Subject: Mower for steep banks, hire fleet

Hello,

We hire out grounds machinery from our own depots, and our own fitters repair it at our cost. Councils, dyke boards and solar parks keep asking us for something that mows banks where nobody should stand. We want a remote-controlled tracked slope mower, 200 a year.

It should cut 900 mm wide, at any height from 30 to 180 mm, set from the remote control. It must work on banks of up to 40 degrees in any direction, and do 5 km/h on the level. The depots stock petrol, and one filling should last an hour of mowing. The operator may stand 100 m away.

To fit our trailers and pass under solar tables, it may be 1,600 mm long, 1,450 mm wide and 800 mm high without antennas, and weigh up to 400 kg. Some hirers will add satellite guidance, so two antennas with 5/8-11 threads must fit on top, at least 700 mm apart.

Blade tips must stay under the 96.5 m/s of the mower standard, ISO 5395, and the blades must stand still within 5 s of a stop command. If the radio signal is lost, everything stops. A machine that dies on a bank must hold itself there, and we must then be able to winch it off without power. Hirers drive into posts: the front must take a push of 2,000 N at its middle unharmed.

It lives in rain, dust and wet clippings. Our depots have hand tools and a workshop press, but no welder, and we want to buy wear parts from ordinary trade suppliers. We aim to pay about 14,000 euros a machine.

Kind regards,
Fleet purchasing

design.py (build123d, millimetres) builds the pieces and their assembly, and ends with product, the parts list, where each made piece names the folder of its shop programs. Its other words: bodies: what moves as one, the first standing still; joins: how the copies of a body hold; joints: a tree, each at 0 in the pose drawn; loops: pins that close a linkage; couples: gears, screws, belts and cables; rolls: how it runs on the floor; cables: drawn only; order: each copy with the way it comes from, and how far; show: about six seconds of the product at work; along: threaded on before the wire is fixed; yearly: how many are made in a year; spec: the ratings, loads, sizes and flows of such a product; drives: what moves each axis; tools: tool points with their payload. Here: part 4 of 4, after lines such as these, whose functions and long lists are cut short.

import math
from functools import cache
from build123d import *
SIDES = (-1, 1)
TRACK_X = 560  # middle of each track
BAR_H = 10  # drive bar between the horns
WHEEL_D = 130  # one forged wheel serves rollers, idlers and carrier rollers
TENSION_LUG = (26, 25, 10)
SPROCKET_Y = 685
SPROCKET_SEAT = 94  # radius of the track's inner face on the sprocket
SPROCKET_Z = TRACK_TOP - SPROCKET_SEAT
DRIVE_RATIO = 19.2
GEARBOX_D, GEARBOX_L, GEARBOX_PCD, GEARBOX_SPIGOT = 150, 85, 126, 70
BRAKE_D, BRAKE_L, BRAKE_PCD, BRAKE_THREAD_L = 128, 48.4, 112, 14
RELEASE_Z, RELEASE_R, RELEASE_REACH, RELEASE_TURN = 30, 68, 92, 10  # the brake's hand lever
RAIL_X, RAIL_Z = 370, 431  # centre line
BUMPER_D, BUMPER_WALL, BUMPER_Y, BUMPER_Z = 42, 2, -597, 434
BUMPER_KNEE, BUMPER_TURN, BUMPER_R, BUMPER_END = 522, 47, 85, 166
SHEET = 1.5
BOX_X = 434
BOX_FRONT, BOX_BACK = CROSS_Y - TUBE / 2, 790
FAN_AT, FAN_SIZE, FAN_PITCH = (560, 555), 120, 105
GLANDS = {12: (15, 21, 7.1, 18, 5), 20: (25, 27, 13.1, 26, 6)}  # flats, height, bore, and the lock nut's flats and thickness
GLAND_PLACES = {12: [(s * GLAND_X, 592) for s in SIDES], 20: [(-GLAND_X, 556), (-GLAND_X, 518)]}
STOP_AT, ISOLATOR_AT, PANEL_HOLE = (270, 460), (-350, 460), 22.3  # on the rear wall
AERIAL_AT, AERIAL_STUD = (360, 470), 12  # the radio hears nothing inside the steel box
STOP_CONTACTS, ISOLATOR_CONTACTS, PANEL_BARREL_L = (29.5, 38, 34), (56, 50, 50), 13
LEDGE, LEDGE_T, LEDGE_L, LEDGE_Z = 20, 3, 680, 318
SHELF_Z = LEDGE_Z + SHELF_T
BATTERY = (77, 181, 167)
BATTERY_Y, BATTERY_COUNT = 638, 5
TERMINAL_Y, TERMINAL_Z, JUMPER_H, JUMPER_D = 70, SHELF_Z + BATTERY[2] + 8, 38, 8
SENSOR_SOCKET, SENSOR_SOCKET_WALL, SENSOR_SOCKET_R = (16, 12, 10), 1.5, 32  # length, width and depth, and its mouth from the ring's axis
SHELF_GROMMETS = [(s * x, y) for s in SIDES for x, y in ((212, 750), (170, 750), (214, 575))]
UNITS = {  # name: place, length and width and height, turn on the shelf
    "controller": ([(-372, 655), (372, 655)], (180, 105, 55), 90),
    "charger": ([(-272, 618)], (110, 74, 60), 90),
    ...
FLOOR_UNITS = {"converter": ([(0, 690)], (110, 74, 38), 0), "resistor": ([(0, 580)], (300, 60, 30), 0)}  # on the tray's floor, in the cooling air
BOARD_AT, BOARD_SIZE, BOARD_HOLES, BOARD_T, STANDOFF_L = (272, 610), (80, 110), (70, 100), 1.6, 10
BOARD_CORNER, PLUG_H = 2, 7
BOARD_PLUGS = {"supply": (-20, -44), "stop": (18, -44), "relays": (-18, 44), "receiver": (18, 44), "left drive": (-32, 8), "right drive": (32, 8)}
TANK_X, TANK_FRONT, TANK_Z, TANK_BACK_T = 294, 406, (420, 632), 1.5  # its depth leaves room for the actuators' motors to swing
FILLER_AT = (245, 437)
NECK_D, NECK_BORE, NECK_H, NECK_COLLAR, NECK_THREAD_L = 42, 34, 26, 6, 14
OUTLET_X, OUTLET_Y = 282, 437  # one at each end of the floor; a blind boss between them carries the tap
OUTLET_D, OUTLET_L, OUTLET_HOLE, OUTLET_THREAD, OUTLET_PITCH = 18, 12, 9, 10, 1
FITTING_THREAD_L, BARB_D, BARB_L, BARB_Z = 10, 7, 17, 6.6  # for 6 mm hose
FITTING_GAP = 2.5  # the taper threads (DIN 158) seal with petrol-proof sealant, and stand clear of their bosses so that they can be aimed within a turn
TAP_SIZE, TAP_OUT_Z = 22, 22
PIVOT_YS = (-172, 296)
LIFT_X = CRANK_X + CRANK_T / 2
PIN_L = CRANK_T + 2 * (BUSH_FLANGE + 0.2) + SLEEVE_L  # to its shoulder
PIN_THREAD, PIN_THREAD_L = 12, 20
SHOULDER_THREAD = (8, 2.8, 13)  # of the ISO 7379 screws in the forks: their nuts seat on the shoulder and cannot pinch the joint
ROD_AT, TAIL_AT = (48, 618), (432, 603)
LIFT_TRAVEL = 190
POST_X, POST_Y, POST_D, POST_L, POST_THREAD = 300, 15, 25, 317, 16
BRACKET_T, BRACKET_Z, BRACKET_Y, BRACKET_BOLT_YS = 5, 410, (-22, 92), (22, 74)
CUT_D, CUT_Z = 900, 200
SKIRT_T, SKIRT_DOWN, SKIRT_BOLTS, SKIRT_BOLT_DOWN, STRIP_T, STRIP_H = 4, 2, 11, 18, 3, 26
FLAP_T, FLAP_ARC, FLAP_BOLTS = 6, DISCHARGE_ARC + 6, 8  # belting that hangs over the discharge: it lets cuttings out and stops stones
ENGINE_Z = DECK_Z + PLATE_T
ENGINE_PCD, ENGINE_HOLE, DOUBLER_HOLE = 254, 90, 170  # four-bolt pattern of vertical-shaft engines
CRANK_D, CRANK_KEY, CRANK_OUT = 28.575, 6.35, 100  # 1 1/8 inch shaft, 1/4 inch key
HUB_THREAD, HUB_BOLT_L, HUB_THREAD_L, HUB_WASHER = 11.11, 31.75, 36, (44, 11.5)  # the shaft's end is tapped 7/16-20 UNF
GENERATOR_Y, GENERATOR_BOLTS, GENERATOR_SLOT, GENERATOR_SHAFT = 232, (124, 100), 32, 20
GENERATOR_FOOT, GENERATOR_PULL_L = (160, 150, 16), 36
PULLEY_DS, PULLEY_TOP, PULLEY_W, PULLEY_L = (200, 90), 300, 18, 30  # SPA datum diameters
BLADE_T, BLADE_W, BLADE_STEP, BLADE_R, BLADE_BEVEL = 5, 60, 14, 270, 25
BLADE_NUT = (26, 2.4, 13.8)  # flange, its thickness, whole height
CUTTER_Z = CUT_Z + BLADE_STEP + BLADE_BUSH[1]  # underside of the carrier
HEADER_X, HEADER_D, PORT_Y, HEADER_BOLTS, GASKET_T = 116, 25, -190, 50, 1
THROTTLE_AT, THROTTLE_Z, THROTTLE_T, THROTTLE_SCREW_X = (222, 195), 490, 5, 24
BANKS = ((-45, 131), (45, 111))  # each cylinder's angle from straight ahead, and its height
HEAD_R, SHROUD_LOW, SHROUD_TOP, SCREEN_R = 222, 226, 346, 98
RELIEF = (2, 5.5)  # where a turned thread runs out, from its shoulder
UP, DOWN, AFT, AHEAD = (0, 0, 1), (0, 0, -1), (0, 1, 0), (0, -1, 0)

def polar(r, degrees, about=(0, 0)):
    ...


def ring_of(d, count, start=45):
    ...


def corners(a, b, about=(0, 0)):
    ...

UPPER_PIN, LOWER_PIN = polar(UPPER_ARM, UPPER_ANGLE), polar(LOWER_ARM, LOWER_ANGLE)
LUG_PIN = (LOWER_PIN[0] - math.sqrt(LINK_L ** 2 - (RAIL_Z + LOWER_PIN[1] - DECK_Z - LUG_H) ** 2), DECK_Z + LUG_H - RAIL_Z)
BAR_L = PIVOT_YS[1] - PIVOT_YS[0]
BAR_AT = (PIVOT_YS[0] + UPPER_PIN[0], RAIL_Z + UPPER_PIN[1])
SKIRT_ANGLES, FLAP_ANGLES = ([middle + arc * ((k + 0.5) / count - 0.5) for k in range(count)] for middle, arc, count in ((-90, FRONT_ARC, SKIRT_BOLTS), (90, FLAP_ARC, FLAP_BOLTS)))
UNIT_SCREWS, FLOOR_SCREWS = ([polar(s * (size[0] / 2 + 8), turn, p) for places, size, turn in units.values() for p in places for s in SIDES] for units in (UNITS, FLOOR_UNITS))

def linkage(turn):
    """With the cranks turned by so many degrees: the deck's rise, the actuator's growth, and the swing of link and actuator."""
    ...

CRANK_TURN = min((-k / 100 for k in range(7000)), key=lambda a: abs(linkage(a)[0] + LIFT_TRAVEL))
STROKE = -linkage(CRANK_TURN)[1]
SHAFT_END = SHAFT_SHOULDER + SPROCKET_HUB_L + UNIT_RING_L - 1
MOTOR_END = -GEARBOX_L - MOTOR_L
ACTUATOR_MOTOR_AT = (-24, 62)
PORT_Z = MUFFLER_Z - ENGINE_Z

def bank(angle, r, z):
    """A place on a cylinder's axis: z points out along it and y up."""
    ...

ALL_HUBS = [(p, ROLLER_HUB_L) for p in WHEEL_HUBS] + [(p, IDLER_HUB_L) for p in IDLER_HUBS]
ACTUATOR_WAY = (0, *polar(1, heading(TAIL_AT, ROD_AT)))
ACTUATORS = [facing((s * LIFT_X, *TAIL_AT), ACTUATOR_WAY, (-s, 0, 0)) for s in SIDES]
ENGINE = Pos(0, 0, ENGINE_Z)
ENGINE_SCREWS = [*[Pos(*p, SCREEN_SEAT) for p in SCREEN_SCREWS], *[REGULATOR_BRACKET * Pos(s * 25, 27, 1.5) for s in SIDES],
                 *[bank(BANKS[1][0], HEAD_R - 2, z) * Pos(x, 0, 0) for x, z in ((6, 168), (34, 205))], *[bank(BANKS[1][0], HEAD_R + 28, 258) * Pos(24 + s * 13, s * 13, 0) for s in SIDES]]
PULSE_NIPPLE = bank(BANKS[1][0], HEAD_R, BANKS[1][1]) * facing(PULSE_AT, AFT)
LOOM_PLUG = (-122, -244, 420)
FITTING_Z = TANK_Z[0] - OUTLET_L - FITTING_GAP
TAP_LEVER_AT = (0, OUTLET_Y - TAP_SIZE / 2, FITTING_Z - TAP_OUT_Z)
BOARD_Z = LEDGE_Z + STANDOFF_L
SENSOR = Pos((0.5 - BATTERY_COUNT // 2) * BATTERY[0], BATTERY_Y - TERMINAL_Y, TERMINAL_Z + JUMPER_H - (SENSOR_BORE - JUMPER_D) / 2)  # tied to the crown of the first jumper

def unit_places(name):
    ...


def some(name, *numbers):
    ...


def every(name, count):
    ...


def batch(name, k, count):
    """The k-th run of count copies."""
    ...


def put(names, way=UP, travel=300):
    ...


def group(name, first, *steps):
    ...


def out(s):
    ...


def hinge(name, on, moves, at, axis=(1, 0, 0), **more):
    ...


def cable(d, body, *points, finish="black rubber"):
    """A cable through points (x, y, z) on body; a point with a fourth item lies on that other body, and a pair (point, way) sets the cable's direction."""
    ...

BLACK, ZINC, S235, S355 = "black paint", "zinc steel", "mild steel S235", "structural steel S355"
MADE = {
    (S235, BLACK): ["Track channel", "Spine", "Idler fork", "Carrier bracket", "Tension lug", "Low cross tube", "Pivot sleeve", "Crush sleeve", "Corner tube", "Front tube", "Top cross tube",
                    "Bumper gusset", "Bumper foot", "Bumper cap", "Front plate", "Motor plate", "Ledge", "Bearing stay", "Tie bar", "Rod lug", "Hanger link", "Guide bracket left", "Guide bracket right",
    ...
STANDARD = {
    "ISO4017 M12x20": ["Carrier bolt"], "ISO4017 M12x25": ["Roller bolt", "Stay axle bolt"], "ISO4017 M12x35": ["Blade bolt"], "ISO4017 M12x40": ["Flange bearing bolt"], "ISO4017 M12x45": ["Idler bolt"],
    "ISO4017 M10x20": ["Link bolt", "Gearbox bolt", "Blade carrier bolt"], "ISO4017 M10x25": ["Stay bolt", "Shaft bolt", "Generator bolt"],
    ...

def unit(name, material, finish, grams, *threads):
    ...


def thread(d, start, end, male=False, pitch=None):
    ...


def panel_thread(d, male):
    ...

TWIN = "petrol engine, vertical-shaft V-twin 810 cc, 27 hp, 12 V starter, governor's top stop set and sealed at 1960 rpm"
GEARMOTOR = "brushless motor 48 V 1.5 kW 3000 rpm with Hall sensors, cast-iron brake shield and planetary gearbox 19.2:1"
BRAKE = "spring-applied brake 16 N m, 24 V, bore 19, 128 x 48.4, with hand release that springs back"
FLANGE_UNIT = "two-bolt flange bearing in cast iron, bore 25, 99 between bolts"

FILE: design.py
ACTUATOR = "electric linear actuator 24 V, 6000 N, 6 mm/s, stroke 100, with self-locking screw, end switches, position sensor and built-in reversing switch"
ALTERNATOR = "permanent-magnet generator 56 V 5 kW from 4000 rpm, with rectifier and regulator"
E_STOP = "latching mushroom stop switch for a 22 mm hole, two break contacts, 10 A"
MAIN_SWITCH = "two-pole battery isolator switch 22 mm, 60 V 125 A"
THROTTLE = "throttle control lever with friction pivot"
ANTENNA = "antenna foot 88 mm with 5/8-11 stud, cupped for a 70 mm magnet"
FUEL_TAP = "petrol tap M10 x 1 taper with two inlets and a strainer, for 6 mm hose"
AERIAL = "puck aerial 2.4 GHz, 46 x 15, with M12 stud and sealing ring"
FITTING_THREAD = thread(OUTLET_THREAD, (0, 0, -FITTING_GAP), (0, 0, -FITTING_THREAD_L), True, OUTLET_PITCH)
ALLOY, STEEL, HARD, PLASTIC = "aluminium A380", "steel C45", "alloy steel 42CrMo4", "PA6-GF30"
BOUGHT = {
    "Rubber track": unit("rubber track 180 x 72 x 42 with steel cores and cords", "rubber NR", "#2c2d30 rubber", 29000),
    "Gearbox case": unit(GEARMOTOR, ALLOY, "aluminium", 1500, *[thread(10, (*p, 0), (*p, -20)) for p in ring_of(GEARBOX_PCD, 4)]),
    "Gearbox output": unit(GEARMOTOR, STEEL, "bright steel", 2600, thread(10, (0, 0, SHAFT_END), (0, 0, SHAFT_END - 28))),
    "Drive motor": unit(GEARMOTOR, ALLOY, "aluminium", 4200, *[thread(6, (*p, MOTOR_END), (*p, MOTOR_END + BRAKE_THREAD_L)) for p in ring_of(BRAKE_PCD, 3, 90)]),
    "Drive rotor": unit(GEARMOTOR, STEEL, "bright steel", 1900),
    "Brake body": unit(BRAKE, S235, ZINC, 2344),
    "Brake lever": unit(BRAKE, S235, ZINC, 110),
    "Brake disc": unit(BRAKE, STEEL, "blackened steel", 255),
    "Flange bearing housing": unit(FLANGE_UNIT, "cast iron", "green paint", 535),
    "Flange bearing ring": unit(FLANGE_UNIT, "bearing steel 100Cr6", "bright steel", 86),
    "Drive key": unit("parallel key DIN 6885 A 8 x 7 x 45", STEEL, "bright steel", 19),
    "Generator key": unit("parallel key DIN 6885 A 6 x 6 x 22", STEEL, "bright steel", 6),
    "Crankshaft key": unit("parallel key 1/4 inch square x 72", STEEL, "bright steel", 22),
    **{name: unit("hardened thick washer DIN 6340, 13/35 x 5, zinc flake", STEEL, ZINC, 33) for name in ("Roller washer", "Carrier washer")},
    "Shaft washer": unit("hardened shaft end washer 10.5/30 x 8", HARD, "blackened steel", 39),
    "Pulley washer": unit("hardened shaft end washer 8.4/30 x 8", HARD, "blackened steel", 41),
    "Hub washer": unit("hardened shaft end washer 11.5/44 x 8", HARD, "blackened steel", 89),
    "Hub bolt": unit("hexagon bolt 7/16-20 UNF x 1 1/4 inch, grade 8", HARD, ZINC, 34, thread(HUB_THREAD, (0, 0, 0), (0, 0, -HUB_BOLT_L), True)),
    "Blade nut": unit("all-metal flange lock nut DIN 6927 M12, class 10", "bolt steel 23MnB4", ZINC, 24, thread(12, (0, 0, 0), (0, 0, BLADE_NUT[2]))),
    **{name: unit(f"shoulder screw 10 x {length}, M8, ISO 7379, 12.9, zinc flake (ISO 10683)", HARD, ZINC, grams, thread(SHOULDER_THREAD[0], (0, 0, -SHOULDER_THREAD[1]), (0, 0, -SHOULDER_THREAD[2]), True))
       for name, length, grams in (("Bar bolt", 30, 33), ("Actuator bolt", 40, 39))},
    "Post washer": unit("washer M16, 36 x 3", S235, ZINC, 18),
    "Pivot bush": unit("polymer collar bush 16/18 x 17", "acetal (POM)", "dark grey plastic", 1.6),
    "Actuator housing": unit(ACTUATOR, ALLOY, BLACK, 1500),
    "Actuator motor cap": unit(ACTUATOR, ALLOY, "aluminium", 60),
    "Actuator tube": unit(ACTUATOR, "aluminium 6063-T6", "aluminium", 350),
    "Actuator wiper": unit(ACTUATOR, PLASTIC, "black plastic", 15),
    "Actuator rod": unit(ACTUATOR, "stainless steel 304", "aluminium", 380),
    "Actuator plug": unit(ACTUATOR, PLASTIC, "black plastic", 3),
    "Throttle body": unit(THROTTLE, S235, ZINC, 70),
    "Throttle lever": unit(THROTTLE, S235, "grey plastic", 40),
    "Engine block": unit(TWIN, ALLOY, "#4a4c50 paint", 21000, *[thread(10, (*p, 0), (*p, 26)) for p in ring_of(ENGINE_PCD, 4)],
                         *[thread(6, (x, PORT_Y, PORT_Z), (x, PORT_Y + 16, PORT_Z)) for x in (s * HEADER_X + e * HEADER_BOLTS / 2 for s in SIDES for e in SIDES)]),
    "Crankshaft": unit(TWIN, STEEL, "blackened steel", 11500, thread(HUB_THREAD, (0, 0, -CRANK_OUT), (0, 0, HUB_THREAD_L - CRANK_OUT))),
    "Engine shroud": unit(TWIN, "PP-GF30", "#45494f plastic", 1200),
    "Filter cover": unit(TWIN, "PP-GF30", "#45494f plastic", 300),
    "Engine screw": unit(TWIN, "bolt steel 23MnB4", ZINC, 3),
    "Regulator bracket": unit(TWIN, "steel DC01", ZINC, 37),
    "Pulse nipple": unit(TWIN, "brass C360", "brass", 7),
    "Loom plug": unit(TWIN, "PA6", "white plastic", 6),
    "Header gasket": unit("two-bolt exhaust gasket, bore 22, 50 between bolts", "copper", "copper", 10),
    "Cover knob": unit(TWIN, PLASTIC, "black plastic", 15),
    "Fan screen": unit(TWIN, PLASTIC, "#34373c plastic", 140),
    "Valve cover": unit(TWIN, "steel DC01", ZINC, 220),
    "Left air guide": unit(TWIN, "steel DC01", ZINC, 78),
    "Right air guide": unit(TWIN, "steel DC01", ZINC, 110),
    "Intake manifold": unit(TWIN, PLASTIC, "#c9cbd0 plastic", 260),
    "Engine regulator": unit(TWIN, PLASTIC, "#383e4a plastic", 160),
    "Governor plate": unit(TWIN, S235, ZINC, 112),
    "Fuel pump": unit(TWIN, PLASTIC, "#383e4a plastic", 90),
    "Oil filter": unit(TWIN, "steel DC01", "yellow paint", 250),
    "Starter": unit(TWIN, S235, "#303236 paint", 2200),
    "Generator": unit(ALTERNATOR, ALLOY, BLACK, 5200, *[thread(10, (*p, 0), (*p, GENERATOR_FOOT[2])) for p in corners(*GENERATOR_BOLTS)],
                      thread(8, (0, GENERATOR_FOOT[1] / 2, GENERATOR_FOOT[2] / 2), (0, GENERATOR_FOOT[1] / 2 - GENERATOR_PULL_L, GENERATOR_FOOT[2] / 2))),
    "Generator rotor": unit(ALTERNATOR, STEEL, "bright steel", 2800, thread(8, (0, 0, PULLEY_TOP - ENGINE_Z - PULLEY_L + 1), (0, 0, PULLEY_TOP - ENGINE_Z - PULLEY_L + 23))),
    "Belt": {**unit("cogged V-belt XPA 932, 12.7 x 10", "rubber CR", "black rubber", 95), "flexible": True},
    "Filler cap": unit("fuel cap M42 x 2 with NBR seal and roll-over vent", "acetal (POM)", "#1677d2 plastic", 45, thread(NECK_D, (0, 0, NECK_H - NECK_THREAD_L + 1), (0, 0, NECK_H))),
    "Fuel elbow": unit("elbow hose barb fitting M10x1 taper, hose 6 mm, brass, thread pre-coated with sealant", "brass CW617N", "brass", 16, FITTING_THREAD),
    "Fuel tap body": unit(FUEL_TAP, "zinc", ZINC, 70, FITTING_THREAD),
    "Fuel tap lever": unit(FUEL_TAP, "zinc", "black plastic", 12),
    "Shelf grommet": {**unit("push-in EPDM cable grommet 15/20/26, groove 2", "rubber EPDM", "black rubber", 2), "flexible": True},
    **{f"{size} gland{part}": unit(f"nylon gland and lock nut M{d} x 1.5 for cables of {clamps} mm", "PA6", "black plastic", grams, panel_thread(d, not part))
       for size, d, clamps, masses in (("Small", 12, "3.5 to 7", (4, 1)), ("Large", 20, "7 to 13", (13, 2))) for part, grams in zip(("", " nut"), masses)},
    "Aerial": unit(AERIAL, "ABS", "black plastic", 40, panel_thread(AERIAL_STUD, True)),
    "Aerial nut": unit(AERIAL, "brass C360", "brass", 5, panel_thread(AERIAL_STUD, False)),
    "Battery pad": {**unit("self-adhesive foam strip 60 x 6", "foam", "black rubber", 35), "flexible": True},
    "Lid seal": {**unit("self-adhesive hollow EPDM sealing strip 8 x 9", "rubber EPDM", "black rubber", 70), "flexible": True},
    "Filter mat": unit("open-cell air filter mat 268 x 70 x 10, washable", "foam", "black rubber", 6),
    "Charge controller": unit("generator charge controller 48 V 100 A, limited to 90 A, with input fuse 100 A, battery sensor input set to 6 A of charge, dump-load output and brake input", ALLOY, "aluminium", 650),
    "Battery current sensor": unit("ring-type battery current sensor 5 V, ranges 25 A and 200 A, bore 19, with cable tie and keyed 4-pin socket", "PBT-GF30", "black plastic", 60),
    "Brake resistor": unit("aluminium-housed braking resistor 1 ohm, for 1.5 kW over 30 s, with thermal switch", "aluminium 6063-T6", "aluminium", 900),
    "Motor controller": unit("brushless motor controller 48 V 35 A, 90 A peak, potted, IP65, with brake output", "aluminium 6063-T6", "aluminium", 950),
    "Converter": unit("DC-DC converter 48 V to 24 V, 15 A, with input fuse 10 A", ALLOY, "aluminium", 450),
    "Contactor": unit("main contactor 48 V 150 A, coil 12 V 3 W", PLASTIC, "black plastic", 380),
    "Main fuse": unit("covered three-way fuse holder with 58 V MIDI fuses of 125 A, 100 A and 30 A, the last two on one battery stud", PLASTIC, "black plastic", 130),
    "Receiver": unit("radio receiver 2.4 GHz, 6 channels, 5 V, with failsafe and aerial socket", "ABS", "black plastic", 20),
    "Relay block": unit("relay block with feed studs, 6 fused outlets and 4 changeover relays 12 V 40 A", PLASTIC, "black plastic", 180),
    "Battery": unit("sealed lead battery 12 V 20 Ah, 181 x 77 x 167", "ABS", "dark grey plastic", 5600),
    "Fan": unit("fan 24 V 3 W, 120 x 25, IP55", "PBT-GF30", "black plastic", 140, *[thread(4, (*p, 0), (*p, 25)) for p in corners(FAN_PITCH, FAN_PITCH)]),
    "Stop button body": unit(E_STOP, "PA6", "yellow plastic", 14, thread(22, (0, 0, -PANEL_BARREL_L), (0, 0, -0.5), True, 1.5)),
    "Stop button head": unit(E_STOP, "PA6", "red plastic", 14),
    "Stop button nut": unit(E_STOP, "PA6", "grey plastic", 4, thread(22, (0, 0, -SHEET - 6), (0, 0, -SHEET), False, 1.5)),
    "Stop button contacts": unit(E_STOP, "PA6", "grey plastic", 28),
    "Isolator body": unit(MAIN_SWITCH, "PA6", "black plastic", 20, thread(22, (0, 0, -PANEL_BARREL_L), (0, 0, -0.5), True, 1.5)),
    "Isolator knob": unit(MAIN_SWITCH, "PA6", "red plastic", 12),
    "Isolator nut": unit(MAIN_SWITCH, "PA6", "grey plastic", 4, thread(22, (0, 0, -SHEET - 6), (0, 0, -SHEET), False, 1.5)),
    "Isolator contacts": unit(MAIN_SWITCH, "PA6", "black plastic", 220),
    "Antenna base": unit(ANTENNA, S235, "#2f3033 paint", 220),
    "Antenna stud": unit(ANTENNA, "stainless steel 304", "chrome", 45),
}
PIECES = {**{n: {"folder": n.lower().replace(" ", "_"), "material": m, "finish": f} for (m, f), names in MADE.items() for n in names},
          **{n: {"bought": b} for b, names in STANDARD.items() for n in names}, **BOUGHT}
PIECES["Tension lug"]["threads"] = [thread(10, (0, 0, 0), (0, 0, TENSION_LUG[2]))]
PIECES["Fuel outlet"]["threads"] = [thread(OUTLET_THREAD, (0, 0, OUTLET_L), (0, 0, 0), False, OUTLET_PITCH)]
PIECES["Pivot pin"]["threads"] = [thread(PIN_THREAD, (0, 0, PIN_L + RELIEF[1]), (0, 0, PIN_L + PIN_THREAD_L), True)]

HANDS = ((1, -1, "left"), (2, 1, "right"))  # as seen from the front
WHEEL_NAMES = [f"{hand} roller {k}" for _, _, hand in HANDS for k in range(1, 5)] + [f"{hand} {kind}" for kind in ("idler", "carrier roller") for _, _, hand in HANDS]
WHEEL_SIDES = [1] * 4 + [2] * 4 + [1, 2, 1, 2]
CRANKS = [(2 * i - 1 + j, s, f"{hand} {end}", y) for i, s, hand in HANDS for j, (end, y) in enumerate(zip(("front", "rear"), PIVOT_YS))]
ENGINE_PARTS = [*[f"{n}-1" for n in ("Engine block", "Engine shroud", "Fan screen", "Left air guide", "Right air guide", "Intake manifold", "Governor plate", "Engine regulator", "Fuel pump", "Oil filter", "Starter",
                                     "Filter cover", "Regulator bracket", "Pulse nipple", "Loom plug")],
                *every("Valve cover", 2), *every("Cover knob", 2), *every("Engine screw", len(ENGINE_SCREWS))]
MUFFLER_PARTS = [*[f"{n}-1" for n in ("Muffler shell", "Muffler end", "Muffler outlet end", "Muffler baffle", "Tail pipe")], *every("Header pipe", 2), *every("Header flange", 2)]


def wheel_set(k):
    """Hub, axle and wheels of the k-th roller or idler."""
    return (f"Roller hub-{k}", f"Roller axle-{k}", batch("Road wheel", k, 2)) if k <= 8 else (f"Idler hub-{k - 8}", f"Idler axle-{k - 8}", some("Road wheel", k + 8))


def actuator_case(i):
    return [f"Actuator {n}-{i}" for n in ("housing", "motor cap", "tube", "wiper")]


BODIES = {
    "frame": ["Rail-1"],
    "deck": [*[f"{n}-1" for n in ("Deck plate", "Engine plate", "Deck wall", "Front wall", "Generator lug", "Throttle bracket", "Skirt", "Skirt strip", "Rear flap", "Flap strip", "Throttle body", "Generator",
                                  "Belt tension screw", "Belt", "Belt guard")],
             *every("Post rib", 2), *every("Guard nut", 4), *every("Guard bolt", 4), *every("Flap bolt", FLAP_BOLTS), *every("Flap nut", FLAP_BOLTS),
             *every("Deck lug", 4), *every("Deck rib", 2), *every("Skirt bolt", SKIRT_BOLTS), *every("Skirt nut", SKIRT_BOLTS), *every("Post foot", 2), *every("Foot bolt", 4), *every("Foot nut", 4), *every("Guide post", 2), *every("Post washer", 2),
             *every("Post nut", 2), *every("Throttle screw", 2), *ENGINE_PARTS, *every("Engine bolt", 4), *MUFFLER_PARTS, *every("Header gasket", 2), *every("Header bolt", 4), *every("Generator washer", 4), *every("Generator bolt", 4),
             *batch("Link bush", 2, 4), *batch("Link bolt", 2, 4)],
    "cutter": [*[f"{n}-1" for n in ("Crankshaft", "Crankshaft key", "Engine pulley", "Cutter hub", "Hub washer", "Hub bolt", "Blade carrier")], *every("Blade carrier bolt", 4),
               *every("Blade bush", 2), *every("Blade bolt", 2), *every("Blade nut", 2)],
    "generator": [f"{n}-1" for n in ("Generator rotor", "Generator key", "Generator pulley", "Pulley washer", "Pulley bolt")],
    "throttle": ["Throttle lever-1"], "stop button": ["Stop button head-1"], "isolator": ["Isolator knob-1"], "fuel tap": ["Fuel tap lever-1"],
    **{f"blade {i}": some("Blade", i) for i in (1, 2)},
    **{f"{hand} sprocket": [*[f"{n}-{i}" for n in ("Gearbox output", "Drive key", "Sprocket hub", "Sprocket", "Flange bearing ring", "Shaft washer", "Shaft bolt")], *batch("Sprocket bolt", i, 4)] for i, _, hand in HANDS},
    **{f"{hand} brake lever": some("Brake lever", i) for i, _, hand in HANDS},
    **{f"{hand} rotor": [f"Drive rotor-{i}", f"Brake disc-{i}"] for i, _, hand in HANDS},
    **{name: [wheel_set(k)[0], *wheel_set(k)[2], *batch("Bearing outer ring", k, 2)] for k, name in enumerate(WHEEL_NAMES, 1)},
    **{f"{name} crank": [f"{n}-{k}" for n in ("Bell crank", "Pivot pin", "Crank boss", "Pivot washer", "Pivot nut", "Link bush", "Link bolt")] for k, _, name, _ in CRANKS},
    **{f"{name} link": some("Hanger link", k) for k, _, name, _ in CRANKS},
    **{f"{hand} tie bar": [f"Tie bar-{i}", *batch("Rod lug", i, 2), *batch("Bar bolt", i, 2), *batch("Bar nut", i, 2), f"Actuator washer-{i + 2}", f"Actuator bolt-{i + 2}", f"Actuator nut-{i + 2}"] for i, _, hand in HANDS},
    **{f"{hand} actuator": actuator_case(i) for i, _, hand in HANDS},
    **{f"{hand} rod": [f"Actuator rod-{i}", f"Actuator plug-{i}"] for i, _, hand in HANDS},
}

# All welds are MIG fillets; the tank's are gas-tight
WELDS = [
    *[pair for i, _, _ in HANDS for pair in [
        *[(f"Track channel-{i}", n) for n in (f"Spine-{i}", "Low cross tube-1", f"Carrier bracket-{i}", *batch("Leg", i, 2))],
        *[(f"Spine-{i}", n) for n in (f"Carrier bracket-{i}", *batch("Idler fork", i, 2))],
        *[(f"Rail-{i}", n) for n in (f"Corner tube-{i}", "Top cross tube-1", f"Upright pad-{i}", *batch("Leg", i, 2), *batch("Pivot sleeve", i, 2), *batch("Crush sleeve", i, 2))],
        (f"Corner tube-{i}", "Front tube-1"), (f"Bumper gusset-{i}", f"Bumper foot-{i}"), (f"Bumper gusset-{i}", "Bumper-1"), (f"Bumper cap-{i}", "Bumper-1"),
        (f"Actuator upright-{i}", f"Upright pad-{i}"), (f"Motor plate-{i}", "Tray-1"), (f"Motor plate-{i}", "Box shell-1"), (f"Motor plate-{i}", "Low cross tube-1"), (f"Ledge-{i}", "Tray-1"),
        *[(n, f"Tie bar-{i}") for n in batch("Rod lug", i, 2)], (f"Tank end-{i}", "Tank shell-1"), (f"Tank end-{i}", "Tank back-1"), (f"Battery stop-{i}", "Shelf-1"),
        (f"Guide post-{i}", f"Post foot-{i}"), *[(f"Post rib-{i}", n) for n in ("Deck plate-1", *every("Deck rib", 2))], (f"Header pipe-{i}", "Muffler shell-1"), (f"Header pipe-{i}", f"Header flange-{i}")]],
    *zip(every("Tension lug", 4), every("Idler fork", 4)), *[(wheel_set(k)[0], n) for k in range(1, 13) for n in wheel_set(k)[2]],
    *[("Front tube-1", n) for n in some("Crush sleeve", *range(5, 11))], ("Front plate-1", "Bumper-1"), ("Tray-1", "Low cross tube-1"), ("Tray-1", "Top cross tube-1"), ("Box shell-1", "Top cross tube-1"),
    *[("Deck plate-1", n) for n in ("Engine plate-1", "Deck wall-1", "Front wall-1", "Generator lug-1", "Throttle bracket-1", *every("Deck lug", 4), *every("Deck rib", 2))], ("Deck wall-1", "Front wall-1"), ("Deck wall-1", "Deck rib-2"),
    *[("Tank shell-1", n) for n in ("Tank back-1", "Filler neck-1", *every("Fuel outlet", 3))],
    *[("Muffler shell-1", n) for n in ("Muffler end-1", "Muffler outlet end-1", "Muffler baffle-1")], ("Tail pipe-1", "Muffler outlet end-1"), ("Strap rib-1", "Battery strap-1"),
]
PRESSES = [
    *[(wheel_set(k)[0], n) for k in range(1, 13) for n in batch("Bearing outer ring", k, 2)],
    *[(wheel_set(k)[1], n) for k in range(1, 13) for n in batch("Bearing inner ring", k, 2)],
    *[(f"Bell crank-{k}", f"{n}-{k}") for k in range(1, 5) for n in ("Pivot pin", "Crank boss")],
    *[(f"Pivot sleeve-{k}", n) for k in range(1, 5) for n in batch("Pivot bush", k, 2)],
    *[(f"Ledge-{i}", n) for i in (1, 2) for n in batch("Ledge nut", i, 2)],
    *[("Box shell-1", n) for n in (*every("Lid nut", 4), *every("Tank nut", 4))],
    *[("Deck plate-1", n) for n in every("Guard nut", 4)],
    *[("Tray-1", n) for n in (*every("Vent nut", 8), *every("Floor nut", 4))],
    *[("Shelf-1", n) for n in (*every("Unit nut", len(UNIT_SCREWS)), *every("Strap nut", 2), *every("Standoff", 4))],
]

JOINTS = [
    {"name": "lift", "type": "slide", "on": "frame", "moves": "deck", "at": [0, POST_Y, BRACKET_Z], "axis": [0, 0, 1], "range": [-LIFT_TRAVEL, 0]},
    hinge("cutter", "deck", "cutter", (0, 0, ENGINE_Z), UP),
    hinge("generator", "deck", "generator", (0, GENERATOR_Y, ENGINE_Z), UP),
    *[hinge(f"blade {i}", "cutter", f"blade {i}", (-s * BLADE_R, 0, CUTTER_Z), UP) for i, s, _ in HANDS],
    hinge("throttle", "deck", "throttle", (*THROTTLE_AT, THROTTLE_Z + 12), range=[-40, 40], holds_by=["Throttle body-1", "Throttle lever-1"]),
    {"name": "stop button", "type": "slide", "on": "frame", "moves": "stop button", "at": [STOP_AT[0], BOX_BACK, STOP_AT[1]], "axis": list(AHEAD), "range": [0, 5], "holds_by": ["Stop button body-1", "Stop button head-1"]},
    hinge("isolator", "frame", "isolator", (ISOLATOR_AT[0], BOX_BACK, ISOLATOR_AT[1]), AFT, range=[0, 90], holds_by=["Isolator body-1", "Isolator knob-1"]),
    hinge("fuel tap", "frame", "fuel tap", TAP_LEVER_AT, AFT, range=[0, 90], holds_by=["Fuel tap body-1", "Fuel tap lever-1"]),
    *[hinge(f"{hand} {part}", "frame", f"{hand} {part}", (s * x, SPROCKET_Y, SPROCKET_Z)) for _, s, hand in HANDS for part, x in (("sprocket", TRACK_X), ("rotor", BOX_X - GEARBOX_L))],
    *[hinge(f"{hand} brake lever", "frame", f"{hand} brake lever", (s * (BOX_X + MOTOR_END - RELEASE_Z), SPROCKET_Y, SPROCKET_Z), (0, 0, s), range=[0, RELEASE_TURN], holds_by=[f"Brake body-{i}", f"Brake lever-{i}"])
      for i, s, hand in HANDS],
    *[hinge(name, "frame", name, [round(v, 2) for v in p.position]) for name, (p, _) in zip(WHEEL_NAMES, ALL_HUBS)],
    *[hinge(f"{name} crank", "frame", f"{name} crank", (s * RAIL_X, y, RAIL_Z), range=[CRANK_TURN, 0]) for _, s, name, y in CRANKS],
    *[hinge(f"{name} link", "deck", f"{name} link", (s * LIFT_X, y + LUG_PIN[0], RAIL_Z + LUG_PIN[1]), range=[0, round(linkage(CRANK_TURN)[2], 2)]) for _, s, name, y in CRANKS],
    *[joint for _, s, hand in HANDS for joint in (
        hinge(f"{hand} tie bar", f"{hand} front crank", f"{hand} tie bar", (s * LIFT_X, *BAR_AT), range=[0, -CRANK_TURN]),
        hinge(f"{hand} actuator swing", "frame", f"{hand} actuator", (s * LIFT_X, *TAIL_AT), range=[-1, round(linkage(CRANK_TURN)[3], 2)]),
        {"name": f"{hand} actuator", "type": "slide", "on": f"{hand} actuator", "moves": f"{hand} rod", "at": [s * LIFT_X, *ROD_AT], "axis": list(ACTUATOR_WAY), "range": [-round(STROKE, 2), 0]})],
]
LOOPS = [
    *[{"between": [f"{name} crank", f"{name} link"], "at": [s * LIFT_X, y + LOWER_PIN[0], RAIL_Z + LOWER_PIN[1]], "axis": [1, 0, 0]} for _, s, name, y in CRANKS],
    *[{"between": [f"{hand} tie bar", other], "at": [s * LIFT_X, *at], "axis": [1, 0, 0]}
      for _, s, hand in HANDS for other, at in ((f"{hand} rear crank", (BAR_AT[0] + BAR_L, BAR_AT[1])), (f"{hand} rod", ROD_AT))],
]
WRAPPED = {"left roller 1": 1, "left roller 4": 8, "right roller 4": 15, "left idler": 17, "right idler": 18}
COUPLES = [
    {"follows": "generator", "drive": "cutter", "between": ["Generator pulley-1", "Engine pulley-1"], "belt": "Belt-1"},
    *[{"follows": f"{hand} rotor", "drive": f"{hand} sprocket", "ratio": DRIVE_RATIO, "between": [f"Drive rotor-{i}", f"Gearbox output-{i}"], "unit": True} for i, _, hand in HANDS],
    *[{"follows": name, "drive": f"{HANDS[i - 1][2]} sprocket", "between": [f"Road wheel-{WRAPPED[name]}", f"Sprocket-{i}"], "belt": f"Rubber track-{i}"}
      for name, i in zip(WHEEL_NAMES, WHEEL_SIDES) if name in WRAPPED],
]


def wheel_steps(k):
    """On the bench the wheels are pressed on and welded at the shoulder, the seats are bored and all is plated; then bearings and axle are pressed in."""
    hub, axle_copy, wheels = wheel_set(k)
    s = HANDS[WHEEL_SIDES[k - 1] - 1][1]
    rings = [[f"Bearing inner ring-{n}", f"Bearing outer ring-{n}"] for n in (2 * k - 1, 2 * k)]
    return group(WHEEL_NAMES[k - 1], hub, *[put(w, out(e * s), 50) for w, e in zip(wheels[::-1], (1, -1))], put(rings[0], out(-s), 30), put(axle_copy, out(s), 160), put(rings[1], out(s), 30),
                 *[put(n, out(e * s), 20) for n, e in zip(batch("Axle spacer", k, 2), SIDES)])

def side_steps(i, s, hand):
    """Running gear and drive of one side."""
    rollers, ends = range(4 * i - 3, 4 * i + 1), list(zip((2 * i - 1, 2 * i), (-s, s)))
    return [
        *[wheel_steps(k) for k in (*rollers, 8 + i, 10 + i)],
        *[put("@" + WHEEL_NAMES[k - 1], DOWN, 150) for k in rollers],
        *[put(some(name, *numbers), out(e), 30) for numbers, e in ((rollers, -s), (range(3 * i + 6, 3 * i + 9), s)) for name in ("Roller washer", "Roller bolt")],
        put(f"@{hand} idler", AHEAD, 150),
        *[step for k, e in ends for step in (put(f"Tension slider-{k}", out(e), 40), put(f"Idler bolt-{k}", out(e), 55))],
        *[group(f"tensioner {k}", f"Tension screw-{k}", put(f"Tension nut-{k}", AHEAD, 70)) for k, _ in ends], *[put(f"@tensioner {k}", AFT, 60) for k, _ in ends],
        put(f"@{hand} carrier roller", out(s), 90), put(f"Carrier bolt-{2 * i - 1}", out(-s), 30), put(f"Carrier washer-{i}", out(s), 20), put(f"Carrier bolt-{2 * i}", out(s), 30),
        group(f"{hand} gearmotor", [f"{n}-{i}" for n in ("Gearbox case", "Gearbox output", "Drive motor", "Drive rotor")], put([f"Brake {n}-{i}" for n in ("body", "disc", "lever")], out(-s), 50), put(batch("Brake screw", i, 3), out(-s), 70),
              put(f"Drive key-{i}", AFT, 20)),
        group(f"{hand} sprocket", f"Sprocket hub-{i}", put(f"Sprocket-{i}", out(s), 70), put(batch("Sprocket bolt", i, 4), out(s), 40)), put(f"@{hand} sprocket", AFT, 220),
        {"put": [f"@{hand} gearmotor"], "path": [[-s * (SHAFT_END + 8), 0, 0], [0, -35, 0], [0, 0, 520]]}, put(batch("Gearbox bolt", i, 4), out(s), 30),
        group(f"{hand} stay", f"Bearing stay-{i}", put([f"Flange bearing housing-{i}", f"Flange bearing ring-{i}"], out(-s), 50), put(batch("Flange bearing bolt", i, 2), out(s), 50),
              put(batch("Flange bearing washer", i, 2), out(-s), 40), put(batch("Flange bearing nut", i, 2), out(-s), 40)),
        put(f"@{hand} stay", out(s), 60), put([*batch("Stay bolt", i, 2), f"Stay axle bolt-{i}"], out(s), 35), put(batch("Stay nut", i, 2), out(-s), 25),
        put(f"Shaft washer-{i}", out(s), 30), put(f"Shaft bolt-{i}", out(s), 40),
        {"put": [f"Rubber track-{i}"], "in_place": "wound"},  # it is endless: levered over the sprocket with the idler run back, then tensioned
    ]


def lift_steps(i, s, hand):
    pair = (2 * i - 1, 2 * i)
    return [
        group(f"{hand} guide", f"Guide bracket {hand}-1", put(f"Guide bush-{i}", UP, 50), put(batch("Guide screw", i, 4), UP, 30)), put(f"@{hand} guide", UP, 330),
        put(batch("Bracket bolt", i, 2), out(s), 80), {"put": batch("Bracket nut", i, 2), "path": [[-s * 15.5, 0, 0], [0, 0, 260]]}, put(f"Post washer-{i}", UP, 40), put(f"Post nut-{i}", UP, 40),
        put([f"Pivot bush-{2 * k - 1}" for k in pair], out(s), 25), put([f"Pivot bush-{2 * k}" for k in pair], out(-s), 25),
        *[group(f"crank {k}", f"Bell crank-{k}", put(f"Pivot pin-{k}", out(s), 90), put(f"Crank boss-{k}", out(-s), 30)) for k in pair],
        *[put(f"@crank {k}", out(s), 90) for k in pair], put(some("Pivot washer", *pair), out(-s), 20), put(some("Pivot nut", *pair), out(-s), 22),
        put(some("Hanger link", *pair), out(s), 20), put(some("Link bush", *pair, *[k + 4 for k in pair]), out(s), 15), put(some("Link bolt", *pair, *[k + 4 for k in pair]), out(s), 26),
        group(f"{hand} tie bar", f"Tie bar-{i}", put(batch("Rod lug", i, 2), UP, 80)), put(f"@{hand} tie bar", UP, 200),
        put(some("Bar bolt", *pair), out(s), 55), put(some("Bar nut", *pair), out(-s), 25),
        put([*actuator_case(i), f"Actuator rod-{i}", f"Actuator plug-{i}"], UP, 150), put(some("Actuator washer", i, i + 2), out(s), 10), put(some("Actuator bolt", i, i + 2), out(s), 65), put(some("Actuator nut", i, i + 2), out(-s), 20),
    ]


ORDER = [
    # the frame is welded in a jig, and powder coated as one
    {"put": every("Track channel", 2)}, put(every("Spine", 2)), put(every("Idler fork", 4) + every("Carrier bracket", 2)), put(every("Tension lug", 4)), put("Low cross tube-1"), put(every("Leg", 4)),
    put(every("Rail", 2)), *[put(batch("Pivot sleeve", i, 2) + batch("Crush sleeve", i, 2), out(s), 70) for i, s, _ in HANDS], put(every("Corner tube", 2) + ["Top cross tube-1"]), put("Front tube-1"), put(some("Crush sleeve", 5, 6, 7, 8), AHEAD, 70), put(some("Crush sleeve", 9, 10), UP, 70),
    group("bumper", "Bumper-1", *[put(f"Bumper cap-{i}", (*polar(1, 90 - s * (90 - BUMPER_TURN)), 0), 20) for i, s, _ in HANDS],
          put(every("Bumper gusset", 2), AFT, 60), put(every("Bumper foot", 2), AFT, 30), put("Front plate-1")),
    put(every("Upright pad", 2)), put(every("Actuator upright", 2)),
    *[group(f"ledge {i}", f"Ledge-{i}", put(batch("Ledge nut", i, 2), DOWN, 15)) for i in (1, 2)],
    group("tray", "Tray-1", put(every("Floor nut", 4), DOWN, 15), put(every("Vent nut", 8), AHEAD, 15), put("@ledge 1"), put("@ledge 2"), put(every("Motor plate", 2), UP, 420)), put("@tray", AFT, 300),
    group("shell", "Box shell-1", *[put(batch("Lid nut", i, 2), out(-s), 15) for i, s, _ in HANDS], put(every("Tank nut", 4), AFT, 15)), put("@shell"),
    # the bumper is welded and coated by itself, and bolted on
    put("@bumper", (0, *polar(1, 135)), 200), put(some("Bumper bolt", 1, 2, 3, 4), AFT, 80), put(some("Bumper bolt", 5, 6), UP, 80),
    put(some("Bumper nut", 1, 2, 3, 4), AHEAD, 25), put(some("Bumper nut", 5, 6), DOWN, 25),
    *[step for hand in HANDS for step in side_steps(*hand)],
    # the deck is built on the bench
    group("muffler", "Muffler shell-1", put("Muffler baffle-1", out(1), 40), put("Muffler end-1", out(-1), 20), put("Muffler outlet end-1", out(1), 20), put("Tail pipe-1", out(1), 30),
          put(every("Header pipe", 2), AFT, 40), put(every("Header flange", 2), AFT, 20)),
    group("engine", [*ENGINE_PARTS, "Crankshaft-1"], put(every("Header gasket", 2), AHEAD, 20), put("@muffler", AHEAD, 150), put(every("Header bolt", 4), AHEAD, 24)),
    group("rotor", "Cutter hub-1", put("Blade carrier-1", DOWN, 40), put(every("Blade carrier bolt", 4), DOWN, 30), put(every("Blade", 2), DOWN, 40), put(every("Blade bush", 2), DOWN, 30),
          put(every("Blade bolt", 2), DOWN, 50), put(every("Blade nut", 2), UP, 30)),
    *[group(f"post {i}", f"Post foot-{i}", put(f"Guide post-{i}", UP, 30)) for i in (1, 2)],
    group("deck", "Deck plate-1", put(["Engine plate-1", "Generator lug-1", "Throttle bracket-1", *every("Deck lug", 4)], UP, 60), put(every("Deck rib", 2), DOWN, 60), put(every("Post rib", 2), DOWN, 60),
          put("Deck wall-1", DOWN, 150), put("Front wall-1", DOWN, 150), put(every("Guard nut", 4), UP, 15),
          put("Skirt-1", AHEAD, 200), put("Skirt strip-1", AHEAD, 200), put("Rear flap-1", AFT, 200), put("Flap strip-1", AFT, 200),
          *[put(f"{name} {part}-{k}", (*polar(way, a), 0), far) for name, angles in (("Skirt", SKIRT_ANGLES), ("Flap", FLAP_ANGLES)) for part, way, far in (("bolt", 1, 25), ("nut", -1, 15)) for k, a in enumerate(angles, 1)],
          put("@post 1", UP, 60), put("@post 2", UP, 60), put(every("Foot bolt", 4), UP, 40), put(every("Foot nut", 4), DOWN, 30),
          put("@engine", UP, 500), put(every("Engine bolt", 4), DOWN, 40), {"put": ["Generator-1", "Generator rotor-1"], "path": [[0, 0, 54], [0, 60, 0], [0, 0, 400]]},
          put(every("Generator washer", 4), DOWN, 10), put(every("Generator bolt", 4), DOWN, 35), put("Belt tension screw-1", AFT, 50),
          put(["Generator key-1", "Crankshaft key-1"], out(1), 20), put(["Generator pulley-1", "Engine pulley-1"], DOWN, 130), put("Pulley washer-1", DOWN, 30), put("Pulley bolt-1", DOWN, 30),
          {"put": ["Belt-1"], "in_place": "wound"},  # it is endless: slipped on with the generator slid forward, then tensioned
          put("Belt guard-1", DOWN, 130), put(every("Guard bolt", 4), DOWN, 20), put("@rotor", DOWN, 100), put("Hub washer-1", DOWN, 30), put("Hub bolt-1", DOWN, 45),
          put(["Throttle body-1", "Throttle lever-1"], UP, 250), put(every("Throttle screw", 2), UP, 20)),
    put("@deck", DOWN, 720),
    # tank and lift
    group("tank", "Tank shell-1", put("Filler neck-1", UP, 30), put(every("Fuel outlet", 3), DOWN, 30), put("Tank back-1", AFT, 30), *[put(f"Tank end-{i}", out(s), 40) for i, s, _ in HANDS],
          put("Filler cap-1", UP, 30), put(every("Fuel elbow", 2), DOWN, 20), put(["Fuel tap body-1", "Fuel tap lever-1"], DOWN, 20)),
    put("@tank", UP, 320), put(every("Tank bolt", 4), AHEAD, 20), put(every("Small gland", 2) + every("Large gland", 2), AHEAD, 12), put(every("Small gland nut", 2) + every("Large gland nut", 2), AFT, 12),
    *[step for hand in HANDS for step in lift_steps(*hand)],
    # electrics, with the batteries last
    group("shelf", "Shelf-1", put(every("Battery stop", 2), UP, 30), put(every("Unit nut", len(UNIT_SCREWS)) + every("Strap nut", 2) + every("Standoff", 4), DOWN, 20), put(every("Shelf grommet", len(SHELF_GROMMETS)), UP, 20),
          put([*every("Motor controller", 2), "Charge controller-1", "Contactor-1", "Main fuse-1", "Receiver-1", "Relay block-1", "Control board-1"], UP, 90), put(every("Unit screw", len(UNIT_SCREWS)) + every("Board screw", 4), UP, 20)),
    put(["Converter-1", "Brake resistor-1"], UP, 560), put(every("Floor screw", 4), UP, 20), put("@shelf", UP, 400), put(every("Shelf screw", 4), UP, 20),
    *[step for i, s, _ in HANDS for step in (put(f"Fan-{i}", out(-s), 40), put(batch("Fan screw", i, 4), out(s), 20))],
    *[step for n, head in (("Stop button", "head"), ("Isolator", "knob")) for step in (put([f"{n} body-1", f"{n} {head}-1"], AFT, 30), put(f"{n} nut-1", AHEAD, 15), put(f"{n} contacts-1", AHEAD, 15))],
    put("Aerial-1", AFT, 20), put("Aerial nut-1", AHEAD, 15),
    group("strap", "Battery strap-1", put("Strap rib-1", UP, 30), put("Battery pad-1", DOWN, 180)),
    *[put(n, UP, 400) for n in every("Battery", BATTERY_COUNT)], put("@strap", UP, 400), put(every("Strap bolt", 2), UP, 20), put("Battery current sensor-1", UP, 200),
    *[step for i in (1, 2) for step in (group(f"vent cover {i}", f"Vent cover-{i}", put(f"Filter mat-{i}", AHEAD, 20)), put(f"@vent cover {i}", AFT, 30))], put(every("Vent screw", 8), AFT, 20),
    put("Lid seal-1", UP, 200), put("Lid-1", UP, 200), *[put(batch("Lid screw", i, 2), out(s), 20) for i, s, _ in HANDS],
    *[step for i in (1, 2) for step in (group(f"antenna foot {i}", [f"Antenna base-{i}", f"Antenna stud-{i}"], put(f"Antenna magnet-{i}", DOWN, 20)), put(f"@antenna foot {i}", UP, 30))],
]

RED, FUEL = "red rubber", "#1c1c1e rubber"


def terminal(k, end):
    """Every second battery stands turned round, so that the jumpers are short."""
    return ((k - BATTERY_COUNT // 2) * BATTERY[0], BATTERY_Y + end * TERMINAL_Y, TERMINAL_Z)


def on_top(name, dx=0, dy=0):
    """A terminal on top of an electrical unit."""
    x, y, z = unit_places(name)[0].position
    return (x + dx, y + dy, z + (UNITS | FLOOR_UNITS)[name][1][2])


def on_controller(s, outboard, dy):
    x, y, z = on_top("controller", -outboard, dy)
    return (-s * x, y, z)


def on_board(plug):
    return (BOARD_AT[0] + BOARD_PLUGS[plug][0], BOARD_AT[1] + BOARD_PLUGS[plug][1], BOARD_Z + BOARD_T + PLUG_H)


def on_isolator(dx, dz):
    return (ISOLATOR_AT[0] + dx, BOX_BACK - PANEL_BARREL_L - ISOLATOR_CONTACTS[2], ISOLATOR_AT[1] + dz)


def on_stop(dx):
    return (STOP_AT[0] + dx, BOX_BACK - PANEL_BARREL_L - STOP_CONTACTS[2], STOP_AT[1])


def on_actuator(s, x, y, z):
    return (*(ACTUATORS[s > 0] * Pos(x, y, z)).position, f"{HANDS[s > 0][2]} actuator")


def lead(d, start, *rest, finish="black rubber"):
    """A lead that rises from one terminal and drops onto another."""
    return cable(d, "frame", (start, UP), *rest[:-1], (rest[-1], DOWN), finish=finish)


def gland_ends(d, k, dx=0):
    """The inner and the outer mouth of a gland in the box's front wall."""
    x, z = GLAND_PLACES[d][k]
    return [((x + dx, BOX_FRONT + GLANDS[d][4] + 4, z), AHEAD), ((x + dx, BOX_FRONT - GLANDS[d][1], z), AHEAD)]


def through_shelf(s, k, dy=0):
    x, y = SHELF_GROMMETS[3 * (s > 0) + k]
    return [((x, y + dy, z), UP) for z in (LEDGE_Z - 6, SHELF_Z + 4)]


def on_barb(x, z):
    return (x, OUTLET_Y, FITTING_Z - z)


# Supply rails
# 48 V  four 20 Ah batteries, fuse 125 A, isolator, contactor, then both motor controllers (35 A each, 90 peak) and the converter; 16 mm2.
#       The generator (90 A at 56 V, 10 mm2 in silicone), its fuse of 100 A and the charge controller are a branch of their own, which joins at the isolator's battery stud.
#       The charge controller reads the string's current by the sensor on the first jumper, and holds the charge to 6 A.
#       Above 57 V at its output it chops what the tracks return downhill (27 A at most) into the brake resistor.
#       Each motor controller feeds its motor (3 x 6 mm2), reads its Hall sensors and switches its brake.
# 24 V  the converter, 15 A, through the relay block's fuses: both actuators (5 A each; they reverse themselves as the board tells them, and report their position to it), both brakes (1.1 A each) and both fans.
#       The actuators' signal cores leave their supply at the relay block, and run on to the board in the relays' lead.
# 12 V  the fifth battery, which the engine charges through a fuse of 30 A. Fuse 100 A, the isolator's second pole, relay block, then the starter (100 A, 16 mm2) and the control board (2 A).
#       The board feeds the receiver with 5 V, and gives each controller speed, direction and release.
# All rails share their negative, and the engine is strapped to it. Both generators lie on the battery side of the isolator, so that it kills everything.
# Stop button, isolator and radio failsafe each break the supply of the contactor's and the relays' coils: the drives and the 24 V die, the brakes fall in and the ignition is earthed.
# The ignition relay also drops the charge controller's brake input, which lays the resistor across the generator: 15 N m more at the crankshaft stop the blades in about 4 s.
# Leads are tied to each other, to the left rail and to the engine. Each tie on the deck stands half the lift above its tie on the frame, so that the slack loop between them
# is no more stretched at the bottom of the lift than at the top. Ties and lugs are left out
CABLES = [
    # 48 V
    *[lead(JUMPER_D, terminal(k, e), (*terminal(k + 0.5, e)[:2], TERMINAL_Z + JUMPER_H), terminal(k + 1, e)) for k, e in ((0, -1), (1, 1), (2, -1), (3, 1))],
    lead(8, terminal(0, 1), (-100, 735, 545), (-45, 745, 475), on_top("fuse", -20, -15), finish=RED),
    cable(8, "frame", (on_top("fuse", -20, 15), UP), (-90, 770, 415), (-170, 770, 480), (-245, 685, 490), (-300, 675, 460), (on_isolator(14, -12), AFT), finish=RED),
    cable(8, "frame", (on_isolator(-14, -12), AHEAD), (-335, 655, 480), (-260, 695, 475), (on_top("contactor", -12, -12), DOWN), finish=RED),
    lead(8, on_top("contactor", 12, -12), (-275, 660, 445), (-330, 600, 425), on_controller(-1, -12, -72), finish=RED),
    lead(8, on_top("contactor", 12, -12), (-220, 690, 490), (-130, 660, 540), (200, 650, 540), (330, 595, 460), on_controller(1, -12, -72), finish=RED),
    lead(8, terminal(3, 1), (30, 680, 560), (-230, 630, 550), (-350, 600, 460), on_controller(-1, 14, -72)),
    lead(8, terminal(3, 1), (125, 675, 560), (280, 635, 545), (375, 590, 460), on_controller(1, 14, -72)),
    lead(4, on_controller(-1, 14, -72), (-345, 575, 430), on_top("charger", -26, -44)),
    cable(6, "frame", (on_top("converter", -42, -14), UP), (-75, 640, 215), (-190, 585, 255), *through_shelf(-1, 2, 4), (-225, 585, 440), (-310, 590, 470), (on_controller(-1, -12, -72), DOWN)),
    cable(7, "frame", (on_top("resistor", -135, 0), UP), (-165, 572, 225), *through_shelf(-1, 2, -3.5), (-216, 571, 400), (-235, 572, 425), (on_top("charger", 18, -44), DOWN)),
    # charging branch: the charge controller's output, and the four-core lead of its battery sensor
    cable(8, "frame", (on_top("charger", -20, 44), UP), (-305, 665, 430), (-330, 695, 448), (on_isolator(14, -12), AFT), finish=RED),
    lead(4, tuple((SENSOR * Pos(0, 0, SENSOR_SOCKET_R - SENSOR_SOCKET[2])).position), (tuple((SENSOR * Pos(0, 0, SENSOR_SOCKET_R)).position), UP), (-160, 600, 580), (-215, 640, 470), on_top("charger", 20, 44)),
    # generator: two leads in one sleeve, and the strap that earths the engine through them
    cable(6, "frame", (on_top("charger", -6, -44), UP), (-300, 570, 470), (-340, 540, 515), gland_ends(20, 1, 3)[0], finish=RED),
    cable(6, "frame", (on_controller(-1, 14, -72), UP), (-385, 560, 470), gland_ends(20, 1, -3)[0]),
    cable(13, "frame", *gland_ends(20, 1), (-350, 405, 500), (-315, 385, 440), ((-315, 345, 375), (1, -3, -3)), ((-75, GENERATOR_Y, 470, "deck"), (1, 0, 0.3))),
    cable(8, "deck", ((-53, GENERATOR_Y - 53, 400), (-1, -1, 0)), (-65, 155, 400), ((-60, 117, 397), (1, -2, 0))),
    # phases, Hall sensors and brake of each drive
    *[cable(10, "frame", ((*SHELF_GROMMETS[3 * (s > 0)], SPROCKET_Z + 15), UP), *through_shelf(s, 0), (s * 215, 705, 425), (s * 300, 695, 445), (on_controller(s, -36, 60), DOWN)) for s in SIDES],
    *[cable(4, "frame", ((s * 192, 753, SPROCKET_Z + 15), UP), *through_shelf(s, 1, 3), (s * 215, 745, 480), (s * 320, 685, 470), (on_controller(s, 22, 60), DOWN)) for s in SIDES],
    *[cable(4, "frame", ((s * (BOX_X + MOTOR_END - BRAKE_L), *polar(40, 60, (SPROCKET_Y, SPROCKET_Z))), out(-s)), (s * 116, 728, 280), (s * 142, 750, 294), *through_shelf(s, 1, -3), (s * 215, 740, 490), (s * 340, 680, 490),
            (on_controller(s, 38, 60), DOWN)) for s in SIDES],
    # 24 V
    cable(6, "frame", (on_top("converter", 42, -14), UP), (75, 640, 215), (190, 585, 255), *through_shelf(1, 2), (220, 600, 420), (240, 715, 450), (on_top("relays", -20, 12), DOWN)),
    lead(4, on_top("relays", 0, 14), (255, 700, 525), (145, 650, 615), (-240, 610, 590), (-380, 590, 470), on_controller(-1, 36, -72)),
    lead(4, on_top("relays", 20, -14), (330, 675, 435), (395, 610, 420), on_controller(1, 36, -72)),
    cable(3, "frame", (on_top("relays", -10, 14), UP), (220, 730, 525), (140, 660, 600), (-220, 630, 590), (-340, 605, 520), ((SHEET + 25 - BOX_X, FAN_AT[0] + 40, FAN_AT[1] - 52), out(-1))),
    cable(3, "frame", (on_top("relays", 20, -4), UP), (330, 660, 490), ((BOX_X - SHEET - 25, FAN_AT[0] + 40, FAN_AT[1] - 52), out(1))),
    cable(5, "frame", (on_top("relays", 10, 14), UP), (270, 690, 525), (120, 595, 605), (-280, 550, 595), *gland_ends(12, 0), (on_actuator(-1, 64, ACTUATOR_MOTOR_AT[0], 33), AHEAD)),
    cable(5, "frame", (on_top("relays", 20, 14), UP), (310, 700, 520), (350, 570, 585), *gland_ends(12, 1), (on_actuator(1, 64, ACTUATOR_MOTOR_AT[0], 33), AHEAD)),
    # 12 V
    lead(8, terminal(4, -1), (125, 620, 580), (60, 725, 545), (25, 745, 450), on_top("fuse", 20, -15), finish=RED),
    cable(8, "frame", (on_top("fuse", 20, 15), UP), (-40, 770, 430), (-185, 740, 470), (-255, 680, 460), (on_isolator(14, 12), AFT), finish=RED),
    cable(8, "frame", (on_isolator(-14, 12), AHEAD), (-320, 660, 520), (-170, 660, 585), (190, 665, 580), (260, 710, 480), (on_top("relays", -8, -14), DOWN), finish=RED),
    lead(4, terminal(4, 1), (215, 720, 520), on_top("relays", -20, 0)),
    lead(4, on_top("relays", -20, -14), (230, 660, 420), (240, 590, 400), on_board("supply")),
    # conduit to the engine: starter, start relay, ignition and fuel solenoid; its charging wire leaves it behind the gland, for the battery's fuse
    cable(4, "frame", (on_top("fuse", 0, 15), UP), (-15, 762, 470), (-90, 705, 540), (-200, 620, 580), (-310, 545, 570), gland_ends(20, 0)[0], finish=RED),
    cable(13, "frame", (on_top("relays", 6, -12), UP), (280, 670, 520), (165, 615, 625), (-275, 565, 585), *gland_ends(20, 0), (-355, 385, 520), (-305, 365, 440), ((-250, 335, 395), (2, -2, -2)),
          ((-177, 55, 490, "deck"), (2, -2, 2))),
    # signals and the stop circuit
    lead(5, on_top("relays", -8, 2), (250, 695, 415), on_board("relays")),
    lead(3, on_top("relays", -10, -4), (240, 715, 480), (180, 690, 570), (-130, 685, 565), (-245, 670, 490), on_top("charger", 0, 44)),
    lead(4, on_top("receiver", 14, 0), (290, 675, 410), on_board("receiver")),
    cable(3, "frame", ((AERIAL_AT[0], BOX_BACK - 12, AERIAL_AT[1]), AHEAD), (320, 720, 450), (on_top("receiver", 0, 8), DOWN)),
    lead(4, on_board("right drive"), (285, 605, 405), on_controller(1, -36, -72)),
    lead(4, on_board("left drive"), (220, 605, 500), (130, 600, 535), (-200, 600, 530), (-315, 590, 450), on_controller(-1, -36, -72)),
    cable(5, "frame", (on_board("stop"), UP), (290, 620, 440), (on_stop(7), AFT)),
    cable(4, "frame", (on_stop(-7), AHEAD), (235, 710, 490), (160, 755, 510), (-170, 755, 510), (-250, 750, 440), (on_top("contactor", 12, 14), DOWN)),
    # petrol: from both ends of the tank to the tap, then to the pump and the carburettor. The spring clips on the hose ends are left out
    *[cable(11, "frame", (on_barb(s * (OUTLET_X - 7), BARB_Z), out(-s)), (on_barb(s * (TAP_SIZE / 2 + 1), BARB_Z), out(-s)), finish=FUEL) for s in SIDES],
    cable(11, "frame", (on_barb(TAP_SIZE / 2 + 1, TAP_OUT_Z), out(1)), (100, 432, 383), ((150, 400, 380), (1, -2, -0.8)), ((160, 100, 475, "deck"), (0.6, -2, 2)), (240, -65, 555, "deck"), ((198, -128, 580, "deck"), (-1, -1, 0)), finish=FUEL),
    cable(11, "deck", ((160, -168, 575), (-1, -1, 0)), (115, -235, 560), (40, -250, 545), ((5, -185, 540), AFT), finish=FUEL),
    cable(9, "deck", (tuple((ENGINE * PULSE_NIPPLE * Pos(0, 0, 6)).position), UP), (tuple((ENGINE * bank(BANKS[1][0], HEAD_R + 16, 236) * Pos(24, 0, 0)).position), UP), finish=FUEL),  # the pump's pulse hose
    # the throttle's Bowden cable, and the engine's own loom from its regulator to coils and carburettor
    cable(5, "deck", ((THROTTLE_AT[0], THROTTLE_AT[1] - 20, THROTTLE_Z + 4), AHEAD), (235, 60, 480), (275, -40, 430), (310, -125, 400), (245, -235, 410), (135, -225, 440), ((20, -185, 476), (-0.5, 0.8, 0.3))),
    *[cable(4, "deck", ((-143 - k * 6, -203 - k * 6, 515), (1, -1, 0)), (-134 - k * 6, -224 - k * 6, 490), (-146, -236 - k * 4, 450), *[((LOOM_PLUG[0] + s * 17, LOOM_PLUG[1] - k * 4, LOOM_PLUG[2]), out(1)) for s in SIDES],
            (k * 6 - 80, -205 - k * 5, 432), ((k * 8 - 26, -120, 440), AFT)) for k in (-1, 0, 1)],
]


def travel(turn):
    """Both sprockets turned forward by so many degrees, and with them the rollers on the tracks' straight runs."""
    rolled = round(turn * 2 * (SPROCKET_SEAT - BAR_H) / WHEEL_D)
    return {f"{hand} {part}": turn if part == "sprocket" else rolled for _, _, hand in HANDS for part in ("sprocket", "roller 2", "roller 3", "carrier roller")}


product = {
    "name": "Remote-controlled tracked slope mower, 900 mm cut",
    "yearly": 200,
    "pieces": PIECES,
    "bodies": BODIES,
    "joins": [[*p, "weld"] for p in WELDS] + [[*p, "press"] for p in PRESSES] + [["Battery pad-1", "Battery strap-1", "glue"], ["Lid seal-1", "Box shell-1", "glue"]]
             + [[f"Filter mat-{i}", f"Vent cover-{i}", "glue"] for i in (1, 2)]
             + [[f"Antenna magnet-{i}", *other] for i in (1, 2) for other in (("Lid-1", "magnet"), (f"Antenna base-{i}", "glue"))],
    "joints": JOINTS,
    "loops": LOOPS,
    "couples": COUPLES,
    "rolls": {"along": list(AHEAD), "wheels": [[WHEEL_NAMES[k - 1], wheel_set(k)[2][0]] for k in (1, 5)], "driven_by": "left roller 1"},
    "drives": [
        # 4.77 N m x 19.2 at 90 per cent, which pulls 800 N on each track; the controller's 90 A gives two and a half times that.
        *[{"joint": f"{hand} sprocket", "by": [f"Drive motor-{i}", f"Drive rotor-{i}"], "rated": 82, "peak": 206, "speed": 937, "brake": True} for i, _, hand in HANDS],
        # the deck asks about 1000 N of each with greased posts, and 2500 with dry ones
        *[{"joint": f"{hand} actuator", "by": [f"Actuator tube-{i}", f"Actuator rod-{i}"], "rated": 6000, "peak": 6000, "speed": 6} for i, _, hand in HANDS],
        # the engine stands over the middle of the deck and turns the cutter directly. 1960 rpm keeps the blade tips at 92 m/s, with room for the governor's overshoot: there it gives 11 kW of the 20 that it has at 3600.
        # The generator runs at 4356 rpm, and at 4007 with the governor's droop
        {"joint": "cutter", "by": ["Engine block-1", "Crankshaft-1"], "rated": 53, "peak": 58, "speed": 11760},
    ],
    "tools": [{"on": "Cutter hub-1", "at": [0, 0, CUT_Z], "payload_kg": 0}],
    "cables": CABLES,
    "order": ORDER,
    "show": [
        {"move": {"left actuator": -80, "cutter": -720}, "seconds": 1.8},
        {"move": {**travel(540), "cutter": -2520}, "seconds": 2, "steady": True},
        {"move": {"left actuator": 0, "cutter": -3240}, "seconds": 1.2},
        {"move": {**travel(0), "cutter": -4320}, "seconds": 1.6},
    ],
    "spec": {
        "size": [1300, 1430, 700], "grams": 308000, "volts": 48, "hot": {"Muffler shell-1": 400},
        # from the filler to each elbow; from there on the petrol runs in bought fittings and hoses
        "flows": [{"of": "petrol", "bar": 0, "in": [*FILLER_AT, TANK_Z[1] + NECK_COLLAR], "out": [s * OUTLET_X, OUTLET_Y, FITTING_Z + FITTING_THREAD_L + 2], "bore": 4} for s in SIDES],
        "work": [{"drive": "left actuator", "by": "motor", "out": "lift", "travel": LIFT_TRAVEL, "newtons": 1000, "rated": 6000}],
        "loads": [*[{"joint": f"{hand} sprocket", "newton_metres": 230} for _, _, hand in HANDS], {"joint": "cutter", "newton_metres": 58}, {"on": "Bumper-1", "newtons": 2000, "way": list(AFT), "at": [0, BUMPER_Y, BUMPER_Z]}],
    },
}
